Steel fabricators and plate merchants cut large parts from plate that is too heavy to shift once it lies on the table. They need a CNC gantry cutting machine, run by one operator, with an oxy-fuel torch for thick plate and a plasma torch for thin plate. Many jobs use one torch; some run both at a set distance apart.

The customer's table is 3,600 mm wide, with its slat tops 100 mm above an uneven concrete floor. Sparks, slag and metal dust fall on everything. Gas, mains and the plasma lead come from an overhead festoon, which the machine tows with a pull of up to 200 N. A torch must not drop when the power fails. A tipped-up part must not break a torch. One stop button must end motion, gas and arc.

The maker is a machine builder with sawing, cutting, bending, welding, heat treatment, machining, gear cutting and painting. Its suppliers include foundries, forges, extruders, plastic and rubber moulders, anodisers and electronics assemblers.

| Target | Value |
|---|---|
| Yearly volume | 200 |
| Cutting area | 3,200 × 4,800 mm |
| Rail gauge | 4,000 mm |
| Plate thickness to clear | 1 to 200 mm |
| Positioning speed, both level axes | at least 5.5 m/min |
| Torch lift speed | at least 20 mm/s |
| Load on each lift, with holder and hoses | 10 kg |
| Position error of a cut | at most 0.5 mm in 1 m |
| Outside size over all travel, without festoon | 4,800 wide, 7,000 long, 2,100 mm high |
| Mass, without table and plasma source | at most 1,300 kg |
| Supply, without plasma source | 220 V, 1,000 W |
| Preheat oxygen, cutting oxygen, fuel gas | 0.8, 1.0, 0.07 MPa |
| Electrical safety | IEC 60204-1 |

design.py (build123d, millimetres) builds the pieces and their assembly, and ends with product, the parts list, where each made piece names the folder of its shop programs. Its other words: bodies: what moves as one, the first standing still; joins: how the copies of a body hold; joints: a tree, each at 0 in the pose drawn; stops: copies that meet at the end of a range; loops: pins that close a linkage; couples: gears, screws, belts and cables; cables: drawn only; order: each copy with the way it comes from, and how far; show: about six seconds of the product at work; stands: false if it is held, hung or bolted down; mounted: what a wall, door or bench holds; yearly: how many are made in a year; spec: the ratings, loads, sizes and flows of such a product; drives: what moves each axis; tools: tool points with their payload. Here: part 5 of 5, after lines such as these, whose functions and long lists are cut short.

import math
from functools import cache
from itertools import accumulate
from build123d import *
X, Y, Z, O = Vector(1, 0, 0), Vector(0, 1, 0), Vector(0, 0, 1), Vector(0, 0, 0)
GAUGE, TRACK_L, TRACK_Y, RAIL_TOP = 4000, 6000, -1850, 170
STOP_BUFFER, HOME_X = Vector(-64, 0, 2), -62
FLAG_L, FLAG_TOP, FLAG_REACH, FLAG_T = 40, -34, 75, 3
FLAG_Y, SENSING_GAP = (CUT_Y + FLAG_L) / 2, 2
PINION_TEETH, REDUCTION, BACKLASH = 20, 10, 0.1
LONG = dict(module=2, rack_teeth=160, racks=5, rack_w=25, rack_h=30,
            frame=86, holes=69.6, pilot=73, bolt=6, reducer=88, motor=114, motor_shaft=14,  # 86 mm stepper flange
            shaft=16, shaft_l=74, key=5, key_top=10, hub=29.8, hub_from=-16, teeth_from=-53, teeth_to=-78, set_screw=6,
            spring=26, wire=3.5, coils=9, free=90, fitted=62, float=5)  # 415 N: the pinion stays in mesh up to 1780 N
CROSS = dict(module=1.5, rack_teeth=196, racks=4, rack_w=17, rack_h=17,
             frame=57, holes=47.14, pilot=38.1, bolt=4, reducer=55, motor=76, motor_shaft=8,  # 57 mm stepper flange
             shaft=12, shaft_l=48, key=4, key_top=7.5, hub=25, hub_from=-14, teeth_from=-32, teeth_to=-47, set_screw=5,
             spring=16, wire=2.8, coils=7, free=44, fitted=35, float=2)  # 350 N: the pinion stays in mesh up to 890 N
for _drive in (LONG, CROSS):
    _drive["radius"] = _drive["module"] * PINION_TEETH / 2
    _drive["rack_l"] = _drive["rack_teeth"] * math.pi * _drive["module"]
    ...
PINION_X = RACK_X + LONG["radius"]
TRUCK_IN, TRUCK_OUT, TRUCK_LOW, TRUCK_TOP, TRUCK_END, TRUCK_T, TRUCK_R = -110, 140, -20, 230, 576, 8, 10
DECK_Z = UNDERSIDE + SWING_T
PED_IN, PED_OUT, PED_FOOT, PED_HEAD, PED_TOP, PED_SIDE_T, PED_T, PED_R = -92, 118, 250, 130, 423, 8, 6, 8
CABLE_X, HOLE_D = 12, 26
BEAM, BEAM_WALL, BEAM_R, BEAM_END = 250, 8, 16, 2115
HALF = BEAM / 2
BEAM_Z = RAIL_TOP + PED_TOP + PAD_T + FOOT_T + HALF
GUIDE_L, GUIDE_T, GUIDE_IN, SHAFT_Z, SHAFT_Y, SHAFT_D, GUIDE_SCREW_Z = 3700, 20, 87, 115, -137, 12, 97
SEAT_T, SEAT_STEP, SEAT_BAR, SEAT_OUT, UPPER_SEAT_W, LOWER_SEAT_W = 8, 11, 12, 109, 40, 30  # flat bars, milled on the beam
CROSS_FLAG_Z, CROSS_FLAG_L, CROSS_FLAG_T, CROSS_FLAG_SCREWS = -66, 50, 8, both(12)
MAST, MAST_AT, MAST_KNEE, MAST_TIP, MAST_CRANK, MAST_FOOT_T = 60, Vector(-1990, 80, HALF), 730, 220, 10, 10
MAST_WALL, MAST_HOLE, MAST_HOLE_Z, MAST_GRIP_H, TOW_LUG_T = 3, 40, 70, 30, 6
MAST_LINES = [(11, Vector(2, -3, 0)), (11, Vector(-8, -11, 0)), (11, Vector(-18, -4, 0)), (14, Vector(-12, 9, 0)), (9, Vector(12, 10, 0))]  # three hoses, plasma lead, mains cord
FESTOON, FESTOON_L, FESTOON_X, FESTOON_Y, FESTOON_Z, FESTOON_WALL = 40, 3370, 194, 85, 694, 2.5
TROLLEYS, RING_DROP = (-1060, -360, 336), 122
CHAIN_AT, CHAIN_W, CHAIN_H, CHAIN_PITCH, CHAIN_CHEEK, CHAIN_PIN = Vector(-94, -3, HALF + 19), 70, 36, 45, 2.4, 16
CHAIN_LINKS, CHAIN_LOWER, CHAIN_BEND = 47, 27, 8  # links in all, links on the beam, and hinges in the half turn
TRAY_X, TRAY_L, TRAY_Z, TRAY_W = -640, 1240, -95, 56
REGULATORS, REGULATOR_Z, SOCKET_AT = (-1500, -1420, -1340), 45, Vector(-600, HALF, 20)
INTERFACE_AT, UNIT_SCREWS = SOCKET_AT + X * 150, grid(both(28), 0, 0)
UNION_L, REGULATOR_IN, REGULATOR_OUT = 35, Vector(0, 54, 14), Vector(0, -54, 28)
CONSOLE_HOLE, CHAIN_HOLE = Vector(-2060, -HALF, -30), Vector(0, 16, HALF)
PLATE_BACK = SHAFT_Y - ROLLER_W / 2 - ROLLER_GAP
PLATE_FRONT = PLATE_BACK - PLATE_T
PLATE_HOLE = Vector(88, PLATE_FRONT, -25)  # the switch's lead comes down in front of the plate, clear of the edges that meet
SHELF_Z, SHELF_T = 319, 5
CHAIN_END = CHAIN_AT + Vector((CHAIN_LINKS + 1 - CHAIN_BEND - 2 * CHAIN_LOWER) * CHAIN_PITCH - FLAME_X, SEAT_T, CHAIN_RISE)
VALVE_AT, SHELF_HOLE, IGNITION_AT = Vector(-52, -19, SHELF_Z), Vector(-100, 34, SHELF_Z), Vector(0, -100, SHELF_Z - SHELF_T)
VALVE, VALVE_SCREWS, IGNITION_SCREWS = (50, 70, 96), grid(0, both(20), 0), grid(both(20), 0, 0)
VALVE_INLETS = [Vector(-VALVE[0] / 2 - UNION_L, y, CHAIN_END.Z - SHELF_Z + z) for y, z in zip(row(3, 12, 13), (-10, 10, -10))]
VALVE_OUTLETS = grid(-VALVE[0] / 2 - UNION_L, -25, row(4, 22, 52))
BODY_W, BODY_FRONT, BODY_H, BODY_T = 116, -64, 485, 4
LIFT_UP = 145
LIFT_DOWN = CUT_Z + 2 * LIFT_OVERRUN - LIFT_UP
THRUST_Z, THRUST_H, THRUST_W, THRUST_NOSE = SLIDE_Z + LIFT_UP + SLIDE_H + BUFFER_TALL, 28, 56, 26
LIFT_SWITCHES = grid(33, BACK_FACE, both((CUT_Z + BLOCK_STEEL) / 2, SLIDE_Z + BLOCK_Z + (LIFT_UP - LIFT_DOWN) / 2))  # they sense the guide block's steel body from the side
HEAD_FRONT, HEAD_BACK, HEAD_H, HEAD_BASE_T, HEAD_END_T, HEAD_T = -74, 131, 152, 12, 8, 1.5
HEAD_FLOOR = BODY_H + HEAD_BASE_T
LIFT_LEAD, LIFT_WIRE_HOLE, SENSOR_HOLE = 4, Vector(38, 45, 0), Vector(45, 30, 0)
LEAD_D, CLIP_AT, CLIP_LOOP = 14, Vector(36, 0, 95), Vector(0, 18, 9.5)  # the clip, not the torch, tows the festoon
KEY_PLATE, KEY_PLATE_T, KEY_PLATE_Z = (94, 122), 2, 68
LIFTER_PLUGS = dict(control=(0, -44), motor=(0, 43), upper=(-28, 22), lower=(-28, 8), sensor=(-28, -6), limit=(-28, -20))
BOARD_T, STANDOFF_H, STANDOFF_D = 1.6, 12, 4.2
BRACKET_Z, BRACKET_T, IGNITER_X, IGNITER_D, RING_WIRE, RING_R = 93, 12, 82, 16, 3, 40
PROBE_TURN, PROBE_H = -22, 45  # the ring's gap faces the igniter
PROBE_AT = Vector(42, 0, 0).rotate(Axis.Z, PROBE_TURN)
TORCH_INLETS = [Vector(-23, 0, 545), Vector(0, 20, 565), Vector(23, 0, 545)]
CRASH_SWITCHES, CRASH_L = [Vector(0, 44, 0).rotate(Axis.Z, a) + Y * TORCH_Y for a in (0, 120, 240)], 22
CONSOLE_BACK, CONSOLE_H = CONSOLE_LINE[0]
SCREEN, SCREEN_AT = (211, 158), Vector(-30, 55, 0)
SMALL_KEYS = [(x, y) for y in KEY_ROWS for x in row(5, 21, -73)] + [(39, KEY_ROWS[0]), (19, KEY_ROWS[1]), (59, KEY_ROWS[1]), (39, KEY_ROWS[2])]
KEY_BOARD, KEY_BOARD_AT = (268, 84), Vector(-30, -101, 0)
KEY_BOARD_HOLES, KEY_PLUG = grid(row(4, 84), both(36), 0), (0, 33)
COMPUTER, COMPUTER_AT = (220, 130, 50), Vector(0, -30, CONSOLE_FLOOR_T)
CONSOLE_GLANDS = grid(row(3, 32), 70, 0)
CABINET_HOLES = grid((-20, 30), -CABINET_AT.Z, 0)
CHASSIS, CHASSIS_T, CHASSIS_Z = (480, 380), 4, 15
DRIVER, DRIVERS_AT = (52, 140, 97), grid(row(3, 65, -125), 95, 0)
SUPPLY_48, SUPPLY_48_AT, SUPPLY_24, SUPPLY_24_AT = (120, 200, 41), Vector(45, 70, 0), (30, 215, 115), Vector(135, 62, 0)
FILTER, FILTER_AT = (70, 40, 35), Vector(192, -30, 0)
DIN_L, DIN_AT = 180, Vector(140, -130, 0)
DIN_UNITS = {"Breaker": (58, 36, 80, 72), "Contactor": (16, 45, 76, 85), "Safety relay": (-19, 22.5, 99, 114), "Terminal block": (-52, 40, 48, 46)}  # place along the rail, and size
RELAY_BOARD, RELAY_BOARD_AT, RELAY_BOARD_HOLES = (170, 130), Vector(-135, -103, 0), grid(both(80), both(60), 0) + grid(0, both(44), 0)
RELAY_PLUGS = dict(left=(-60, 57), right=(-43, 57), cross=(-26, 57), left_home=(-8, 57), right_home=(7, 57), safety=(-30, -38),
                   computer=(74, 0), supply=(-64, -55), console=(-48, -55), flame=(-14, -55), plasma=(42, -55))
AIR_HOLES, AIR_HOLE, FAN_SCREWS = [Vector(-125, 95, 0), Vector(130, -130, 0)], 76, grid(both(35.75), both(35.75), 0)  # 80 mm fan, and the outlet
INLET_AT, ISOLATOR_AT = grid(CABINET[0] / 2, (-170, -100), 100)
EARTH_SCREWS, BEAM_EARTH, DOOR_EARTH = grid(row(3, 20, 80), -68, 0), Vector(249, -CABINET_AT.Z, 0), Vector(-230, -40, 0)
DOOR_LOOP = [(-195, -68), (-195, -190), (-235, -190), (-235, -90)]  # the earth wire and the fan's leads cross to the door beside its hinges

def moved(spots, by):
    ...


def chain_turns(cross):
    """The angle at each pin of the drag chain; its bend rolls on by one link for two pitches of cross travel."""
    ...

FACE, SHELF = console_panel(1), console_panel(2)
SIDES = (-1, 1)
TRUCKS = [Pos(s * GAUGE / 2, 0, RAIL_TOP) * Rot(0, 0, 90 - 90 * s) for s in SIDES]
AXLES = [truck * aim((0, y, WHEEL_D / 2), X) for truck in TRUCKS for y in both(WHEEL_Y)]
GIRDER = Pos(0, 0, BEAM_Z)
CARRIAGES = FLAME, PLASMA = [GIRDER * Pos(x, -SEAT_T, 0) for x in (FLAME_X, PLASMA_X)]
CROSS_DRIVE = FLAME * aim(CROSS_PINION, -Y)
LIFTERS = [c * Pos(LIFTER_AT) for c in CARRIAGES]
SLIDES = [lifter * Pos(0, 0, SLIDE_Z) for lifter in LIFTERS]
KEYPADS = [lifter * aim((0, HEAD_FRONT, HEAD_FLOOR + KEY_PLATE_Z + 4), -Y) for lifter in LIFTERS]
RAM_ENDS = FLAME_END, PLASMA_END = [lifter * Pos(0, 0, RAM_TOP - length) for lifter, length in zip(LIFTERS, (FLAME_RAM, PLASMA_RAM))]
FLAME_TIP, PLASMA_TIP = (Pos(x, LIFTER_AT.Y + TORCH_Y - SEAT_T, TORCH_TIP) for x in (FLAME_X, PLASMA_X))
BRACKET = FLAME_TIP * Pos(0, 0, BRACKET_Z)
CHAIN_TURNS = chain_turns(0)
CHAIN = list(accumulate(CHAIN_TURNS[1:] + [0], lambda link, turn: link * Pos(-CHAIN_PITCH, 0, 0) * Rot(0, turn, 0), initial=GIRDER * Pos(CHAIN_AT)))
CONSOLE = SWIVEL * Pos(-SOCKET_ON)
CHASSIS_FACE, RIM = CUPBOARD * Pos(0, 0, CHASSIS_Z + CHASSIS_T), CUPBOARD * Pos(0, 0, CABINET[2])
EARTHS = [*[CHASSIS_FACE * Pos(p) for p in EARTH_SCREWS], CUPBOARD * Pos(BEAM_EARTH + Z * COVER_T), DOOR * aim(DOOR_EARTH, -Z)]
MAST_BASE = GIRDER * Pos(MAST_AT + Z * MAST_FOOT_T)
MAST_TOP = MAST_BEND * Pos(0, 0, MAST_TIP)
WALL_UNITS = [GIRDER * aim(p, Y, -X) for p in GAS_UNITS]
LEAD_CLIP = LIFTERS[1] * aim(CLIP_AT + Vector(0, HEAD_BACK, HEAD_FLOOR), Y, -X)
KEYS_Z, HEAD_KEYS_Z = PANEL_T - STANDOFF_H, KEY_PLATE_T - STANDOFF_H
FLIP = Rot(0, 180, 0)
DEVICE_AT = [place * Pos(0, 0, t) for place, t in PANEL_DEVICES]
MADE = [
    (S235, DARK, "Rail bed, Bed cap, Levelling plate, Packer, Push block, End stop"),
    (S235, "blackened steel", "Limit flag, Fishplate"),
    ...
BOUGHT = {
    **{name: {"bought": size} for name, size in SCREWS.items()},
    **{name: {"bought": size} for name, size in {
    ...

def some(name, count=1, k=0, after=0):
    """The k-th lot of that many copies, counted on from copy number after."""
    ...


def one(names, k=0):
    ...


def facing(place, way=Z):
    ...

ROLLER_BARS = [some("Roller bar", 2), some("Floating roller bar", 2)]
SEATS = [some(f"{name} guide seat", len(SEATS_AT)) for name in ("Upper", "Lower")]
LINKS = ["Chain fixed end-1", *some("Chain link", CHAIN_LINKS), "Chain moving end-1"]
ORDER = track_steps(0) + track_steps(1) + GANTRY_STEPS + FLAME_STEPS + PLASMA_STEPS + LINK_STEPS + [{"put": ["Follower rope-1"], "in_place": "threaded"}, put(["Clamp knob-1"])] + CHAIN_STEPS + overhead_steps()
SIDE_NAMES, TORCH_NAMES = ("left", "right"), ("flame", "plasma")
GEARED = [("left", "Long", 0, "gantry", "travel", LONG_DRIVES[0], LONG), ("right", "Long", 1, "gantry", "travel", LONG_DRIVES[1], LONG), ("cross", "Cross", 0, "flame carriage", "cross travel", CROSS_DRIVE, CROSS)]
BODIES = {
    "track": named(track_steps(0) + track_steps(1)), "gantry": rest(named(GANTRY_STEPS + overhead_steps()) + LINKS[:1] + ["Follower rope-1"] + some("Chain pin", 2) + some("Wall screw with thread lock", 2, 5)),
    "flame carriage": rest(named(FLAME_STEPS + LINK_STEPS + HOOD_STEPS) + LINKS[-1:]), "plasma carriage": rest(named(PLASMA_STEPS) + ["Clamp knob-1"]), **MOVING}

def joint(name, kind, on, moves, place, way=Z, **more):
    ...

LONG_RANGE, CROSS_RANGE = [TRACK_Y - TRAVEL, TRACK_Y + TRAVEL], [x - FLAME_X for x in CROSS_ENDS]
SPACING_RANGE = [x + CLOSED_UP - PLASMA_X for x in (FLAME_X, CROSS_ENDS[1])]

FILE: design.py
# The driven ranges run from buffer to buffer; the limit switches stop each axis an overrun sooner. The cross travel reaches its right end only with the torches closed up.
# Unclamped from the rope, the plasma carriage is pushed by hand to any place on the beam, or parked at the right, just short of its limit flag.
JOINTS = [
    joint("travel", "slide", "track", "gantry", Pos(0, 0, RAIL_TOP), Y, range=LONG_RANGE, lifts_off=True),
    joint("cross travel", "slide", "gantry", "flame carriage", FLAME * Pos(0, SHAFT_Y, 0), X, range=CROSS_RANGE, after={"torch spacing": SPACING_RANGE[0]}),
    joint("torch spacing", "slide", "flame carriage", "plasma carriage", PLASMA * Pos(0, SHAFT_Y, 0), X, range=SPACING_RANGE, holds_by=["Clamp knob-1", "Follower rope-1"]),
    *[joint(f"{torch} lift", "slide", f"{torch} carriage", f"{torch} ram", SLIDES[k], range=[-LIFT_DOWN, LIFT_UP]) for k, torch in enumerate(TORCH_NAMES)],
    *[joint(f"{torch} screw", "hinge", f"{torch} carriage", f"{torch} screw", LIFTERS[k] * Pos(0, 0, THRUST_Z)) for k, torch in enumerate(TORCH_NAMES)],
    *[joint(f"{side} {part}", "hinge", on, f"{side} {part}", place) for side, name, k, on, axis, place, drive in GEARED for part in ("pinion", "rotor")],
    *[joint(f"wheel {n + 1}", "hinge", "gantry", f"wheel {n + 1}", axle) for n, axle in enumerate(AXLES)],
    *[joint(f"trolley {k + 1}", "slide", "gantry", f"trolley {k + 1}", GIRDER * Pos(x, FESTOON_Y, FESTOON_Z), X) for k, x in enumerate(TROLLEYS)],
    *[joint(f"link {k + 1}", "hinge", f"link {k}" if k else "gantry", f"link {k + 1}", CHAIN[k], Y, range=[-1 - turn, 35 - turn], limp=True) for k, turn in enumerate(CHAIN_TURNS)],
]
COUPLES = [
    *[{"follows": f"{side} pinion", "drive": axis, "ratio": sign * math.degrees(1 / drive["radius"]), "between": [f"{name} pinion-{k + 1}", rack]}
      for (side, name, k, on, axis, place, drive), sign, rack in zip(GEARED, (-1, 1, 1), ("Long rack-1", "Long rack-10", "Cross rack-2"))],
    *[{"follows": f"{side} rotor", "drive": f"{side} pinion", "ratio": REDUCTION, "between": one(f"{name} reducer input, {name} reducer output", k), "unit": True} for side, name, k, *_ in GEARED],
    *[{"follows": f"{torch} screw", "drive": f"{torch} lift", "ratio": -360 / LIFT_LEAD, "between": one("Ball screw, Ball nut", k), "unit": True} for k, torch in enumerate(TORCH_NAMES)],
    *[{"follows": f"wheel {n + 1}", "drive": "travel", "friction": True, "between": [f"Wheel-{n + 1}", ("Rail-2", "Rail-3")[n // 2]]} for n in range(4)],
    *[{"follows": f"trolley {k + 1}", "drive": "cross travel", "ratio": share, "cable": True} for k, share in enumerate((0.3, 0.5, 0.7))],  # the lead tows them one after the other
]


def pairs(kind, host, *guests):
    return [[guest, host, kind] for lot in guests for guest in lot]


def joins(k):
    """What is joined on one side of the machine, and in one lifter. Steel is MIG welded, thin sheet and stainless TIG."""
    n, plate, screw = k + 1, ("Flame key plate-1", "Plasma key plate-1")[k], f"Ball screw-{k + 1}"
    return [
        *pairs("weld", f"Rail bed-{n}", some("Levelling plate", 5, k), some("Packer", 6, k), some("Bed cap", 2, k)), *[[*one("End stop, Bed cap", 2 * k + e), "weld"] for e in (0, 1)],
        *[[push, f"Levelling plate-{5 * k + i % 5 + 1}", "weld"] for i, push in enumerate(some("Push block", 10, k))], *pairs("press", f"Fishplate-{n}", some("Rail dowel", 2, k)),
        *pairs("weld", f"Truck shell-{n}", some("Wheel cheek", 4, k), ROLLER_BARS[k], some("End frame", 2, k), one("Truck side, Drive deck, Pedestal hatch side, Pedestal saddle", k)),
        *pairs("weld", f"Truck side-{n}", ROLLER_BARS[k], some("End frame", 2, k), one("Drive deck, Pedestal side", k)),
        *pairs("weld", f"Pedestal saddle-{n}", one("Pedestal side, Pedestal hatch side, Pedestal pad", k)), *pairs("press", f"Pedestal pad-{n}", some("Dowel", 2, k)),
        *pairs("weld", "Beam-1", one("Beam foot, Lid frame", k), SEATS[k]), ["Follower rope-1", f"Sheave-{n}", "linked"], [f"Hinge pin half-{n}", "Cabinet-1", "weld"], [f"Hinge socket half-{n}", "Cabinet door-1", "weld"],
        *[j for w in (2 * k, 2 * k + 1) for j in pairs("press", f"Wheel-{w + 1}", some("Wheel bearing outer ring", 2, w))],
        [f"Long motor rotor-{n}", f"Long reducer input-{n}", "clamp"], [f"Pinion housing-{n}", f"Long swing plate-{n}", "weld"],
        [f"Pinion bearing inner ring-{n}", f"Long pinion-{n}", "press"], [f"Pinion bearing outer ring-{n}", f"Pinion housing-{n}", "glue"],
        *pairs("press", f"Bearing block-{n}", some("Screw bearing outer ring", 2, k)),
        *pairs("press", screw, some("Screw bearing inner ring", 2, k)),  # a push fit, set against the shoulder by the lock nut
        *pairs("clamp", f"Coupling-{n}", one("Ball screw, Lift motor shaft", k)),
        [f"Ram wiper-{n}", f"Lifter foot-{n}", "glue"], [f"Lead grommet-{n}", f"Lifter foot-{n}", "press"], [f"Lead grommet-{n + 2}", ("Driven plate-1", "Follower plate-1")[k], "press"], [*some("Head cover", 2, k), "weld"],
        *pairs("press", plate, some("Standoff", 4, k))]


JOINS = [
    *joins(0), *joins(1), ["Console post-1", "Truck shell-1", "weld"], ["Cross motor rotor-1", "Cross reducer input-1", "clamp"],
    *pairs("weld", "Valve hood-1", some("Hood side", 2)), *pairs("weld", "Mast-1", one("Mast foot, Mast tip")), ["Tow lug-1", "Mast tip-1", "weld"],
    *[j for k in range(3) for j in pairs("weld", f"Festoon post-{k + 1}", one("Post foot, Post arm", k))],
    *pairs("press", "Beam-1", some("Blanking plug", 9), some("Cable bush", 3), some("Cable bush", 2, 3)), *pairs("press", "Chassis plate-1", some("Cable bush", 2, 0, 3)), ["Cable bush-6", "Valve shelf-1", "press"],
    *pairs("press", "Mast-1", some("Mast grommet", 2)), ["Mast grip-1", "Mast tip-1", "press"], *pairs("press", "Cabinet door-1", some("Clinch nut", 4, 0, 10)), ["Door gasket-1", "Cabinet frame-1", "glue"],
    *[j for k, link in enumerate(LINKS[:-1]) for j in pairs("press", link, some("Chain pin", 2, k))],
    *pairs("solder", "Lifter board-1", some("Yellow key", 5), ["Red head key-1"]), *pairs("solder", "Lifter board-2", some("Blue key", 5), ["Arc display-1"]),
    *pairs("solder", "Key board-1", some("Small key", len(SMALL_KEYS)), some("Wide key", 3), some("Red key", 2), some("Green key", 2)),
    ["Sensing ring-1", "Height probe-1", "clamp"],
    *[j for k in (0, 1) for j in pairs("glue", f"Breakaway flange-{k + 1}", some("Magnet", 6, k)) + pairs("magnet", f"Breakaway plate-{k + 1}", some("Magnet", 6, k))],
    *pairs("weld", "Console floor-1", one("Console socket, Console face, Console frame"), some("Console side", 2)), *pairs("weld", "Console face-1", some("Console side", 2), ["Console frame-1"]),
    *pairs("press", "Console face-1", some("Clinch nut", 10)), *pairs("press", "Screen panel-1", some("Standoff", 8, 0, 8)), ["Cabinet frame-1", "Cabinet-1", "weld"], *pairs("press", "Cabinet-1", some("Chassis standoff", 4)),
    *pairs("press", "Chassis plate-1", some("Standoff", 6, 0, 16)), *pairs("clamp", "DIN rail-1", one(", ".join(DIN_UNITS))),
]


# ---- Cables and hoses
def points(frame, *places):
    return [(frame * Pos(p)).position for p in places]


def laid(body, corners, radius):
    """Straight runs between the corners, joined by bends."""
    legs = [b - a for a, b in zip(corners, corners[1:])]
    through = [(corners[0], legs[0])]
    for p, a, b in zip(corners[1:], legs, legs[1:]):
        back = min(radius * math.tan(math.radians(a.get_angle(b)) / 2), 0.48 * a.length, 0.48 * b.length)
        through += [(p - a.normalized() * back, a), (p + b.normalized() * back, b)]
    return [[body, list(p), list(way.normalized())] for p, way in through + [(corners[-1], legs[-1])]]


def hung(body, frame, *places):
    return [[body, list(p)] for p in points(frame, *places)]


def end(body, frame, at, way):
    return [[body, list(points(frame, at)[0]), list(facing(frame, way))]]


def cable(d, *runs, finish="black rubber"):
    return {"d": d, "finish": finish, "through": [p for run in runs for p in run]}


def fixed(d, corners, body="gantry", **more):
    return cable(d, laid(body, corners, 4 * d), **more)


def over(a, b, high, shift=O):
    """From one terminal (point, way out) up to that height, across, and down to another."""
    rise = lambda p, way: [p, *([p + way * 30] if way != Z else [])]
    up, down = (moved(rise(*t), shift) for t in (a, b))
    return up + [Vector(p.X, p.Y, high) for p in (up[-1], down[-1])] + down[::-1]


def pair(a, b, high, colours):
    return [fixed(2.5, points(CHASSIS_FACE, *over(a, b, high + 4 * s, X * 3 * s)), finish=f"{colour} plastic") for s, colour in zip(SIDES, colours)]


def strip_of(size, at, x=0):
    return at + Vector(x, -size[1] / 2 - 1, size[2] - 11), -Y


def on_din(name, x, side):
    """A terminal on the upper or lower shoulder of a unit on the rail."""
    at, _, h, high = DIN_UNITS[name]
    return DIN_AT + Vector(at + x, side * (h / 2 - (3 if h < 50 else 8)), high - 16), Z


def relay_plug(name):
    return RELAY_BOARD_AT + Vector(*RELAY_PLUGS[name], STANDOFF_H - CHASSIS_T + BOARD_T + (12 if name == "supply" else 2)), Z


def into_beam(terminal, bush, x, y, high):
    """From a terminal through a bush in the cabinet's back, and down to the beam's floor."""
    mouth = CABINET_HOLES[bush] + Vector(x, y, -100 - 5 * x - 3 * y)
    corners = points(CHASSIS_FACE, *over(terminal, (mouth, Z), high))
    return corners + [Vector(corners[-1].X, corners[-1].Y, BEAM_Z - HALF + BEAM_WALL + 5)]


def to_truck(run, k, x, *places):
    """Along the beam's floor and down through a pedestal."""
    floor = run[-1].Z - RAIL_TOP
    mouth = points(TRUCKS[k], (CABLE_X + x, 0, floor + 70), (CABLE_X + x, 0, PED_TOP - 60), *places)
    return (run + [Vector(GAUGE / 2 - 200, run[-1].Y, run[-1].Z), Vector(GAUGE / 2 - 90, 0, mouth[0].Z)] if k else run[:-1] + [Vector(run[-1].X, run[-1].Y, mouth[0].Z)]) + mouth


def in_chain(y):
    return [p for k, link in enumerate(CHAIN[:-1]) for p in end(f"link {k + 1}", link, (-CHAIN_PITCH / 2, y - CHAIN_AT.Y, 0), -X)]


def to_chain(run, y):
    return laid("gantry", run + [Vector(CHAIN_HOLE.X, y, run[-1].Z)] + points(GIRDER, (CHAIN_HOLE.X, y, CHAIN_AT.Z), (CHAIN_AT.X + 10, y, CHAIN_AT.Z)), 27) + in_chain(y)


def to_console(run, k, *places):
    (x, z), gland = ((-5, 3), (0, -6), (5, 3))[k], -CONSOLE_GLANDS[2 - k].X
    mouth = CONSOLE_HOLE + Vector(x, 0, z)
    inside = run[:-1] + points(GIRDER, (run[-1].X, run[-1].Y, -90), (mouth.X, run[-1].Y, -90), mouth + Y * 85, mouth - Y * 70)
    return inside + points(CONSOLE, (gland, CONSOLE_BACK + 90, 70), (gland, CONSOLE_BACK - 50, 70), (gland, CONSOLE_BACK - 110, 130)) + list(places)


def down_mast(k, way):
    """A supply line from the grip in the mast's top, and out above its foot."""
    at = MAST_LINES[k][1]
    out = Vector(0, at.Y, MAST_HOLE_Z + (0.7 * at.X + 2 if way > 0 else -4))
    return points(MAST_TOP, at) + points(MAST_BASE, at + Z * MAST_KNEE, out + X * at.X, out + X * way * 110)


def to_computer(frame, at, x):
    top = COMPUTER_AT + Vector(x, -35, COMPUTER[2])
    return points(frame, at, at - Z * 30) + points(CONSOLE, top + Z * 50, top)


def lifter_wires(k):
    """Inside a lifter, from its board: the control cable's end, two leads out through the foot, the motor and both limit switches."""
    body, lifter, board = f"{TORCH_NAMES[k]} carriage", LIFTERS[k], KEYPADS[k] * Pos(0, 0, HEAD_KEYS_Z) * FLIP
    plug = lambda name, out=24: points(board, (*LIFTER_PLUGS[name], BOARD_T), (*LIFTER_PLUGS[name], out))
    down = lambda name, x, y, z: plug(name, 20) + points(lifter * Pos(LIFT_WIRE_HOLE), (x, y, HEAD_FLOOR + z), (x, y, BODY_H - 40))
    lower, upper = (p + Vector(0, -14, 14) for p in LIFT_SWITCHES)
    inlet = points(lifter, (0, HEAD_BACK + 30, HEAD_FLOOR + 50), (0, 85, HEAD_FLOOR + 50), (-36, 30, HEAD_FLOOR + 28), (-36, -36, HEAD_FLOOR + 28)) + plug("control", 26)[::-1]
    sensors = [down(name, 2 * s, -3, 59 - 7 * s) + points(lifter * Pos(SENSOR_HOLE + X * 1.6 * s), Z * 400, Z * (-25 if s > 0 else -10)) for name, s in zip(("sensor", "limit"), SIDES)]
    return laid(body, inlet, 21), laid(body, sensors[0], 12), sensors[1], [
        fixed(4, plug("motor") + points(lifter, (0, -19, HEAD_FLOOR + KEY_PLATE_Z + 4 + LIFTER_PLUGS["motor"][1])), body),
        fixed(3, down("upper", -3, 2, 98) + points(lifter, upper + Z * 30, upper), body),
        fixed(3, down("lower", 3, 2, 80) + points(lifter, (48, 60, 400), (48, 60, lower.Z + 70), lower + Z * 30, lower), body)]


def festoon(start, y, z):
    """From the beam's back: a loop of slack on the beam, then through the three snap hooks, sagging between them."""
    ring = lambda k: end(f"trolley {k + 1}", GIRDER, (TROLLEYS[k], FESTOON_Y, FESTOON_Z - RING_DROP - 5 + z), X)
    sag = lambda body, *places: hung(body, GIRDER * Pos(0, FESTOON_Y + y, 0), *[(x, 0, high) for x, high in places])
    return [*end("gantry", GIRDER, start, Z), *hung("gantry", GIRDER, (start.X - 35, 138 + y, 140)),
            *sag("gantry", (SOCKET_AT.X - 160, HALF + 14), (-900, HALF + 12), (-1060, HALF + 16), (-1145, 215), (-1105, 480)), *ring(0),
            *sag("trolley 1", (-950, 440), (-820, 310)), *sag("trolley 2", (-690, 275), (-560, 320), (-460, 470)), *ring(1),
            *sag("trolley 2", (-250, 425)), *sag("trolley 3", (-80, 305), (110, 400), (230, 520)), *ring(2), *hung("plasma carriage", GIRDER, (440, 30 + y, 555))]


def to_door(terminal, high):
    """At that height to the cabinet's hinge side, and through a loop of slack that lets the door swing wide open."""
    return [(x, y, high) for x, y in [(terminal.X, terminal.Y), *DOOR_LOOP]]


def earth(a, b, *through):
    """A protective conductor between two ring terminals."""
    lug = lambda place, s: points(place, (4.5 * s, 0, 1), (4.5 * s, 0, 22))
    return fixed(2.5, lug(a, 1) + points(CHASSIS_FACE, *through) + lug(b, -1)[::-1], finish=EARTH)


MAINS, DC, EARTH = ("#7a4a21", "#1c5fd0"), ("#c8202a", "#15151a"), "#8fc31f plastic"
INLET, ISOLATOR = (p - Vector(42, 0, CHASSIS_Z + CHASSIS_T) for p in (INLET_AT, ISOLATOR_AT))
MOTOR_OUTLETS = [strip_of(DRIVER, at, 14) for at in DRIVERS_AT]
BOX = VALVE_AT + Vector(0, VALVE[1] / 2 + 10, 0)
BOX_IN, BOX_OUT = (BOX + X * s * VALVE[0] / 2 for s in SIDES)
(FLAME_INLET, FLAME_CRASH_LEAD, PROBE_LEAD, FLAME_WIRES), (PLASMA_INLET, PLASMA_CRASH_LEAD, LIMIT_LEAD, PLASMA_WIRES) = lifter_wires(0), lifter_wires(1)
HOSES = ("#d8303c plastic", "#d8303c plastic", "black rubber")  # preheat oxygen, cutting oxygen, fuel gas
TO_CROSS_SWITCH = [PLATE_HOLE - Y * 12, PLATE_HOLE + Y * 26, Vector(PLATE_HOLE.X, PLATE_HOLE.Y + 26, CROSS_FLAG_Z + 9)]
CRASH_ENDS = moved(CRASH_SWITCHES, -Z * (CRASH_L + 1))

# Supplies
#   220 V 5 A    cord down the mast, inlet, lockable isolator, breaker, filter; from the filter to the control supply, and through the contactor to the motor supply.
#   Earth        inlet to the zinc-plated chassis plate; from there a wire each to the beam and to the door. Mains stays inside the cabinet.
#   48 V 12.5 A  motor supply to the three stepper drivers, 6 A, 6 A and 3 A a phase.
#   24 V 14.6 A  control supply to the terminal block: fan 0.1 A, and three fuses on the relay board. 9.2 A with both lifts at their current limit:
#                3.15 A  console 1.6 A, and behind its main switch safety relay and contactor 0.3 A; home switches and arc interface 0.2 A
#                3.15 A  valves, igniter and their relays, 1.5 A
#                6.3 A   each lift motor 1.3 A running and 2.4 A at most, its brake and switches 0.35 A
#   Gas          three hoses down the mast to the regulators, and through the drag chain to the valves. Every hose end is crimped in a union; those for fuel are left-handed.
# Drives and inputs
#   Long motors and cross motor: a driver each, four-core cables through the beam, the pedestals and the drag chain. Steppers have no brake or encoder.
#   Home switches: relay board, through the beam. Step and direction: computer, 30-core cable, relay board, drivers.
#   Flame carriage: a fourteen-core cable through the drag chain to the terminal box, and from there valves, ignition unit, cross limit switch and lifter board.
#   Plasma: the source is not part of the machine; its lead comes down the mast to the lead socket. A fourteen-core cable runs from the relay board to the arc interface,
#           and eight cores go on along the festoon. The interface isolates the arc voltage (50:1), the arc-OK signal, and the shield cap's contact with the plate,
#           which comes up the torch lead and sets the pierce height. Start is a potential-free contact.
#   Lifter boards: a current-limited bridge for the lift motor, which the computer pulses; each limit switch blocks its own direction. The brake has its own output.
#                  One input takes the three collision switches in series, on which the computer stops motion, gas and arc; another the height probe or the follower's cross limit switch.
#   Emergency stop button: its two contacts feed the safety relay's two channels. That relay opens the contactor's coil, the gas valves' supply, the lifters' supply
#                  and the start line, and tells the computer. It closes again only on the left green button, and only if the contactor has dropped.
#   Main switch: it feeds the computer and the safety relay, so at OFF no drive, valve or arc is live. The isolator on the cabinet cuts the mains.
CABLES = [
    # Supply lines in the mast; from its top they hang on the shop's festoon
    *[fixed(11, (run := down_mast(k, 1)) + points(GIRDER, (-1780, run[-1].Y, HALF + 6), (x - 130, run[-1].Y, HALF + 6), (x - 70, run[-1].Y, HALF + 45), (x, HALF + REGULATOR_IN.Z, HALF + 45))
            + points(WALL_UNITS[n], REGULATOR_IN), finish=HOSES[n]) for k, n in enumerate((0, 2, 1)) for x in [REGULATORS[n]]],
    fixed(LEAD_D, down_mast(3, 1) + points(GIRDER, (-1780, 104, HALF + 7), (-1180, 104, HALF + 7), (-1100, HALF + 28, HALF + 7), (-1000, HALF + 28, SOCKET_AT.Z), SOCKET_AT + Vector(-20, 28, 0)), finish="#3a3632 plastic"),
    fixed(9, down_mast(4, -1) + points(GIRDER, (-2176, MAST_AT.Y + 20, HALF + 40)) + points(DEVICE_AT[5], Z * 46, Z * 14)),
    # Cabinet
    *[fixed(2.5, points(CHASSIS_FACE, *moved([INLET, INLET - X * 14, ISOLATOR - Vector(14, 4, 0), ISOLATOR - Y * 4], Z * 3 * s)), finish=f"{colour} plastic") for s, colour in zip(SIDES, MAINS)],
    *[fixed(2.5, points(CHASSIS_FACE, ISOLATOR + Vector(0, 4, 3 * s), Vector(p.X, ISOLATOR.Y + 4, ISOLATOR.Z + 3 * s), p), finish=f"{colour} plastic")
      for s, colour in zip(SIDES, MAINS) for p in on_din("Breaker", -6 * s, 1)[:1]],
    fixed(2.5, points(CHASSIS_FACE, *over((INLET + Z * 7, -X), (EARTH_SCREWS[0] + Vector(4.5, 0, 1), Z), 150)), finish=EARTH),
    earth(EARTHS[2], EARTHS[3], (104.5, -74, 16), (236, -74, 16), (BEAM_EARTH.X - 4.5, -100, 16)), earth(EARTHS[1], EARTHS[4], *to_door(EARTH_SCREWS[1] + X * 4.5, 171)),
    *pair(on_din("Breaker", 0, -1), strip_of(FILTER, FILTER_AT, 24)[:1] + (Vector(0, -0.6, 0),), 96, MAINS),
    *pair(strip_of(FILTER, FILTER_AT, -20)[:1] + (Vector(0, -0.6, 0),), on_din("Contactor", 6, 1), 106, MAINS),
    *pair(strip_of(FILTER, FILTER_AT, 2)[:1] + (Vector(0, -0.6, 0),), strip_of(SUPPLY_24, SUPPLY_24_AT, 6)[:1] + (Vector(0, -0.6, 0),), 128, MAINS),
    *pair(on_din("Contactor", 6, -1), strip_of(SUPPLY_48, SUPPLY_48_AT, 30), 132, MAINS),
    *[wire for k, at in enumerate(DRIVERS_AT) for wire in pair(strip_of(SUPPLY_48, SUPPLY_48_AT, -15 * k - 10), strip_of(DRIVER, at, 0), 140 - 12 * k, DC)],
    *pair(strip_of(SUPPLY_24, SUPPLY_24_AT, -6)[:1] + (Vector(0, -0.6, 0),), on_din("Terminal block", 8, 1), 140, DC), *pair(on_din("Terminal block", -8, -1), relay_plug("supply"), 50, DC),
    *[fixed(2.5, points(CHASSIS_FACE, feed, *to_door(feed, high), fan - Y * 30, fan), finish=f"{colour} plastic")
      for s, high, colour in zip(SIDES, (174, 177), DC) for feed, fan in [moved([on_din("Terminal block", -8, 1)[0], AIR_HOLES[0] + Vector(30, -40, 168)], X * 3 * s)]],
    *[fixed(4, points(CHASSIS_FACE, *over(relay_plug(name), (strip_of(DRIVER, at, -14)[0], -Y), 122)), finish="grey plastic") for name, at in zip(("left", "right", "cross"), DRIVERS_AT)],
    fixed(7, points(CHASSIS_FACE, *over(relay_plug("safety"), on_din("Safety relay", -5, 1), 150)), finish="grey plastic"),
    fixed(5, points(CHASSIS_FACE, *over(on_din("Safety relay", 6, 1), on_din("Contactor", -12, 1), 120)), finish="grey plastic"),
    # Trucks
    *[fixed(8, to_truck(into_beam(MOTOR_OUTLETS[k], 1 - k, 4.6, 4.6, 165 - 10 * k), k, 4, (PINION_X, 0, 290), (PINION_X, 0, DECK_Z + LONG["reducer"] + LONG["motor"] + 6))) for k in (0, 1)],
    *[fixed(4, to_truck(into_beam(relay_plug(f"{side}_home"), 1 - k, 0, 0, 44 - 8 * k), k, -5, (-14, 0, TRUCK_TOP - 30), (HOME_X, 0, 110), (HOME_X, 0, FLAG_TOP + SENSING_GAP + 70))) for k, side in enumerate(SIDE_NAMES)],
    # Console: the computer's cable, the 24 V supply to the main switch, and the stop circuit
    fixed(9, to_console(into_beam(relay_plug("computer"), 1, -4.6, 4.6, 84), 0, *points(CONSOLE, (-32, -80, 130), (-32, -80, COMPUTER_AT.Z + COMPUTER[2]))), finish="grey plastic"),

    fixed(7, to_console(into_beam(relay_plug("console"), 1, -4.6, -4.6, 72), 1, *points(DEVICE_AT[0], (0, 5, -95), (0, 5, -42)))),
    fixed(7, to_console(into_beam(on_din("Safety relay", 0, -1), 1, 4.6, -4.6, 150), 2, *points(CONSOLE, (70, -125, 90), (90, -135, 25)), *points(DEVICE_AT[3], (0, 0, -85), (0, 0, -42)))),
    fixed(4, points(DEVICE_AT[3], (9.5, 0, -32), (50, 0, -32)) + points(CONSOLE, (135, -50, 80)) + points(DEVICE_AT[0], (5, 0, -80), (5, 0, -42))),
    fixed(4, points(DEVICE_AT[3], (-9.5, 0, -32), (-40, -30, -32)) + points(DEVICE_AT[1], (30, -24, -32), (9.5, 0, -32))),
    fixed(4, to_computer(DEVICE_AT[0], Vector(-5, 0, -42), 90)), fixed(4, to_computer(DEVICE_AT[4], -Z * 42, 60)),
    fixed(4, points(DEVICE_AT[2], -Z * 42, -Z * 75) + points(CONSOLE * Pos(COMPUTER_AT), (8, -95, 37), (8, -COMPUTER[1] / 2 - 1, 37))),
    fixed(5, to_computer(CONSOLE * FACE * Pos(SCREEN_AT), Vector(-40, -50, -14), -90), finish="grey plastic"),
    fixed(5, to_computer(CONSOLE * FACE * Pos(KEY_BOARD_AT), Vector(-KEY_PLUG[0], KEY_PLUG[1], KEYS_Z - BOARD_T), -60), finish="grey plastic"),
    # Drag chain: the cross motor's cable, the control cable and three gas hoses
    cable(8, to_chain(into_beam(MOTOR_OUTLETS[2], 0, -4.6, 4.6, 145), 21), laid("flame carriage", points(
        FLAME, (CHAIN_END.X + 20, 21 + SEAT_T, CHAIN_END.Z), (SHELF_HOLE.X - 3, 23 + SEAT_T, CHAIN_END.Z), (SHELF_HOLE.X - 3, 23 + SEAT_T, 270), (-185, -100, 270), (-185, -215, 200))
        + points(CROSS_DRIVE * Pos(0, 0, CROSS["reducer"] + CROSS["motor"] - 5), (0, 95, 0), (0, CROSS["frame"] / 2, 0)), 28)),
    cable(9, to_chain(into_beam(relay_plug("flame"), 0, -4.6, -4.6, 96), 11), laid("flame carriage", points(
        FLAME, (CHAIN_END.X + 20, 11 + SEAT_T, CHAIN_END.Z), (-140, 11 + SEAT_T, CHAIN_END.Z), BOX_IN + Vector(-25, -3, 72), BOX_IN + Vector(0, -3, 72)), 27)),
    *[cable(11, laid("gantry", points(unit, REGULATOR_OUT, REGULATOR_OUT - Y * 35) + points(GIRDER, (x + 60, HALF + 41 - 13 * k, TRAY_Z + 8), (70 - 13 * k, HALF + 41 - 13 * k, TRAY_Z + 8),
                                      (70 - 13 * k, HALF + 41 - 13 * k, CHAIN_AT.Z), (70 - 13 * k, lane, CHAIN_AT.Z), (CHAIN_AT.X + 10, lane, CHAIN_AT.Z)), 40),
            in_chain(lane), end("flame carriage", FLAME, (CHAIN_END.X + 30, lane + SEAT_T, CHAIN_END.Z), X), end("flame carriage", FLAME, VALVE_AT + inlet, X), finish=finish)
      for k, (x, unit, inlet, finish) in enumerate(zip(REGULATORS, WALL_UNITS, VALVE_INLETS, HOSES)) for lane in [VALVE_AT.Y + inlet.Y - SEAT_T]],
    # Flame carriage
    *[cable(11, laid("flame carriage", points(FLAME * Pos(VALVE_AT + outlet), O, -X * 90, (-90, -80, 0)), 34), hung("flame carriage", FLAME, (-178, -290 - 6 * k, 325 + 11 * k)),
            hung("flame ram", FLAME, (-85 + 12 * k, -440 + 6 * k, 262 + 8 * k)), end("flame ram", FLAME_TIP, inlet + Z * 110, -Z), end("flame ram", FLAME_TIP, inlet + Z * 58, -Z), finish=finish)
      for k, (outlet, inlet, finish) in enumerate(zip(VALVE_OUTLETS[1:], TORCH_INLETS, HOSES))],
    cable(8, laid("flame carriage", points(FLAME * Pos(VALVE_AT + VALVE_OUTLETS[0]), O, -X * 90, (-90, -80, 0)), 34), hung("flame carriage", FLAME, (-170, -290, 305), (-70, -420, 205)),
          hung("flame ram", FLAME, (48, -450, 40), (62, -410, -190)), end("flame ram", BRACKET, (IGNITER_X, 0, 106), -Z)),
    cable(4, laid("flame carriage", points(FLAME * Pos(IGNITION_AT), (27, 0, -12), (78, 0, -12), (78, -105, -50), (78, -105, -465)), 30),
          hung("flame ram", BRACKET, (88, 250, 190), (95, 130, 90)), end("flame ram", BRACKET, (IGNITER_X + 3, IGNITER_D / 2 - 1, 30), Vector(-0.3, -0.6, -0.7).normalized()), finish="#d8d4cc plastic"),
    cable(3, laid("flame carriage", PROBE_LEAD, 12), hung("flame ram", FLAME, (55, -150, -260), (50, -270, -330)), end("flame ram", BRACKET, PROBE_AT + Z * (BRACKET_T + PROBE_H), -Z), finish="#d8d4cc plastic"),
    cable(7, end("flame carriage", FLAME, BOX_OUT + Z * 60, X), hung("flame carriage", FLAME, (20, 20, SHELF_Z + 58), (75, -10, SHELF_Z + 66), (62, -48, SHELF_Z + 120), (12, -50, SHELF_Z + 96)), FLAME_INLET),
    fixed(4, points(FLAME, BOX_IN + Vector(0, 6, 36), SHELF_HOLE + Vector(6, -2, 36), SHELF_HOLE + Vector(6, -2, -50), IGNITION_AT - Vector(60, 0, 12), IGNITION_AT - Vector(27, 0, 12)), "flame carriage"),
    fixed(4, points(FLAME, BOX_IN + Vector(0, 7, 46), SHELF_HOLE + Vector(3, 5, 46), SHELF_HOLE + Vector(3, 5, -60), (PLATE_HOLE.X, PLATE_BACK, 215), (PLATE_HOLE.X, PLATE_FRONT - 12, 175), *TO_CROSS_SWITCH), "flame carriage"),
    *FLAME_WIRES,
    # Festoon: the torch lead and the plasma lifter's cable; that cable's way from the cabinet, and the arc interface's lead to the socket
    cable(LEAD_D, festoon(SOCKET_AT + Vector(0, 32, 22), 0, 0), *[end("plasma carriage", LEAD_CLIP, CLIP_LOOP + X * x, -X) for x in (12, -12)], hung("plasma carriage", PLASMA, (100, -145, 425), (116, -250, 320), (105, -390, 200)),
          hung("plasma ram", PLASMA, (60, -450, 50)), end("plasma ram", PLASMA_TIP, Z * 450, -Z), end("plasma ram", PLASMA_TIP, Z * 405, -Z), finish="#3a3632 plastic"),
    cable(7, festoon(INTERFACE_AT + Vector(0, 40, 45), 11, 11), hung("plasma carriage", PLASMA, (-20, -10, 455)), PLASMA_INLET),
    fixed(9, (run := into_beam(relay_plug("plasma"), 0, 4.6, -4.6, 60)) + [Vector(SOCKET_AT.X + 70, run[-1].Y - 60, run[-1].Z)] + points(GIRDER, *moved([(70, -95, 0), (70, 40, 0)], SOCKET_AT), INTERFACE_AT + Vector(-21, 40, 0))),
    fixed(7, points(GIRDER, INTERFACE_AT + Vector(-21, 40, 17), SOCKET_AT + Vector(20, 40, 17))),
    *[cable(3, lead, hung(body, place, slack, (0, 50, -30), (0, -40, -50)), end(body, place, CRASH_ENDS[0], Z)) for body, place, lead, slack in
      (("flame ram", FLAME_END, FLAME_CRASH_LEAD, (25, 100, 20)), ("plasma ram", PLASMA_END, PLASMA_CRASH_LEAD, (14, 165, 130)))],
    *[fixed(3, points(place, p, p - Z * 14, Vector(p.X, CRASH_ENDS[0].Y, p.Z - 14), CRASH_ENDS[0] + Vector(p.X / 12, 0, -14), CRASH_ENDS[0] + X * p.X / 12), body)
      for body, place in zip(("flame ram", "plasma ram"), RAM_ENDS) for p in CRASH_ENDS[1:]],
    fixed(3, LIMIT_LEAD + points(PLASMA, (PLATE_HOLE.X, -200, -173), (PLATE_HOLE.X, PLATE_FRONT - 12, -130), *TO_CROSS_SWITCH), "plasma carriage"),
    *PLASMA_WIRES,
]


SLACK_LINKS = (12, 42)


def show(*moves):
    pose = dict.fromkeys(("travel", "cross travel", "flame lift", "plasma lift"), 0)
    for goal, seconds in moves:
        start = dict(pose)
        count = round(abs(goal.get("cross travel", pose["cross travel"]) - pose["cross travel"]) / CHAIN_PITCH / 2) or 1
        for n in range(1, count + 1):
            pose.update({axis: start[axis] + (to - start[axis]) * n / count for axis, to in goal.items()})
            links = {f"link {k + 1}": turn - CHAIN_TURNS[k] for k, turn in enumerate(chain_turns(pose["cross travel"])) if k not in SLACK_LINKS}
            yield {"move": {**{axis: pose[axis] for axis in goal}, **links}, "seconds": seconds / count, "steady": True}


product = {
    "name": "CNC gantry flame and plasma cutting machine",
    "yearly": 200,
    "pieces": {**{name: {"folder": name.lower().replace(" ", "_"), "material": material, "finish": finish} for material, finish, names in MADE for name in names.split(", ")}, **BOUGHT},
    "bodies": BODIES,
    "joins": JOINS,
    "joints": JOINTS,
    "couples": COUPLES,
    "stops": [
        {"joint": "travel", "at": LONG_RANGE[0], "between": ["End cover-3", "Travel buffer-3"]}, {"joint": "travel", "at": LONG_RANGE[1], "between": ["End cover-4", "Travel buffer-4"]},
        {"joint": "cross travel", "at": CROSS_RANGE[0], "between": ["Link block-1", "Buffer-1"]}, {"joint": "cross travel", "at": CROSS_RANGE[1], "between": ["Follower block-1", "Buffer-2"]},
        {"joint": "torch spacing", "at": SPACING_RANGE[0], "between": ["Follower plate-1", "Driven plate-1"]}, {"joint": "torch spacing", "at": SPACING_RANGE[1], "between": ["Follower block-1", "Buffer-2"]},
        *[{"joint": f"{torch} lift", "at": at, "between": [f"Lifter slide-{k + 1}", f"Lift buffer-{2 * k + e + 1}"]} for k, torch in enumerate(TORCH_NAMES) for e, at in enumerate((-LIFT_DOWN, LIFT_UP))]],
    "loops": [{"between": [f"link {CHAIN_LINKS}", "flame carriage"], "at": list(CHAIN[-1].position), "axis": [0, 1, 0]}],
    # At full speed: 22 N m at each truck's 40 mm pinion, 9 N m at the carriage's 30 mm pinion, 0.35 N m on a lift's 4 mm lead. The drivers' current is set for the peak, which is less than lifts a pinion out of mesh.
    # Both long motors drive the travel in step; the left one is named, and the forces are those of the two together
    "drives": [
        {"joint": "travel", "by": ["Long motor-1", "Long motor rotor-1"], "rated": 2200, "peak": 3000, "speed": 108},
        {"joint": "cross travel", "by": ["Cross motor-1", "Cross motor rotor-1"], "rated": 600, "peak": 700, "speed": 108},
        *[{"joint": f"{torch} lift", "by": one("Lift motor, Lift motor shaft", k), "rated": 450, "peak": 700, "speed": 25, "brake": True} for k, torch in enumerate(TORCH_NAMES)]],
    "tools": [{"on": "Flame torch-1", "at": list(FLAME_TIP.position), "payload_kg": 10}, {"on": "Plasma shield cap-1", "at": list(PLASMA_TIP.position), "payload_kg": 10}],
    "cables": CABLES,
    "order": ORDER,
    "show": list(show(
        ({"travel": -1300, "cross travel": -630}, 1.1), ({"flame lift": -70, "plasma lift": 110}, 0.5),
        ({"cross travel": 990}, 1.3), ({"travel": -2700}, 0.9), ({"flame lift": 110, "plasma lift": -70}, 0.5),
        ({"cross travel": -360, "travel": -1500}, 1.2), ({"travel": 0, "cross travel": 0, "flame lift": 0, "plasma lift": 0}, 1.1))),
    "stands": False,
    "mounted": ["Rail bed-1", "Rail bed-2"],  # on the buyer's foundation, by ten M12 anchors each, through their levelling plates
    "spec": {"grams": 1120000, "volts": 220, "watts": 1000},
}
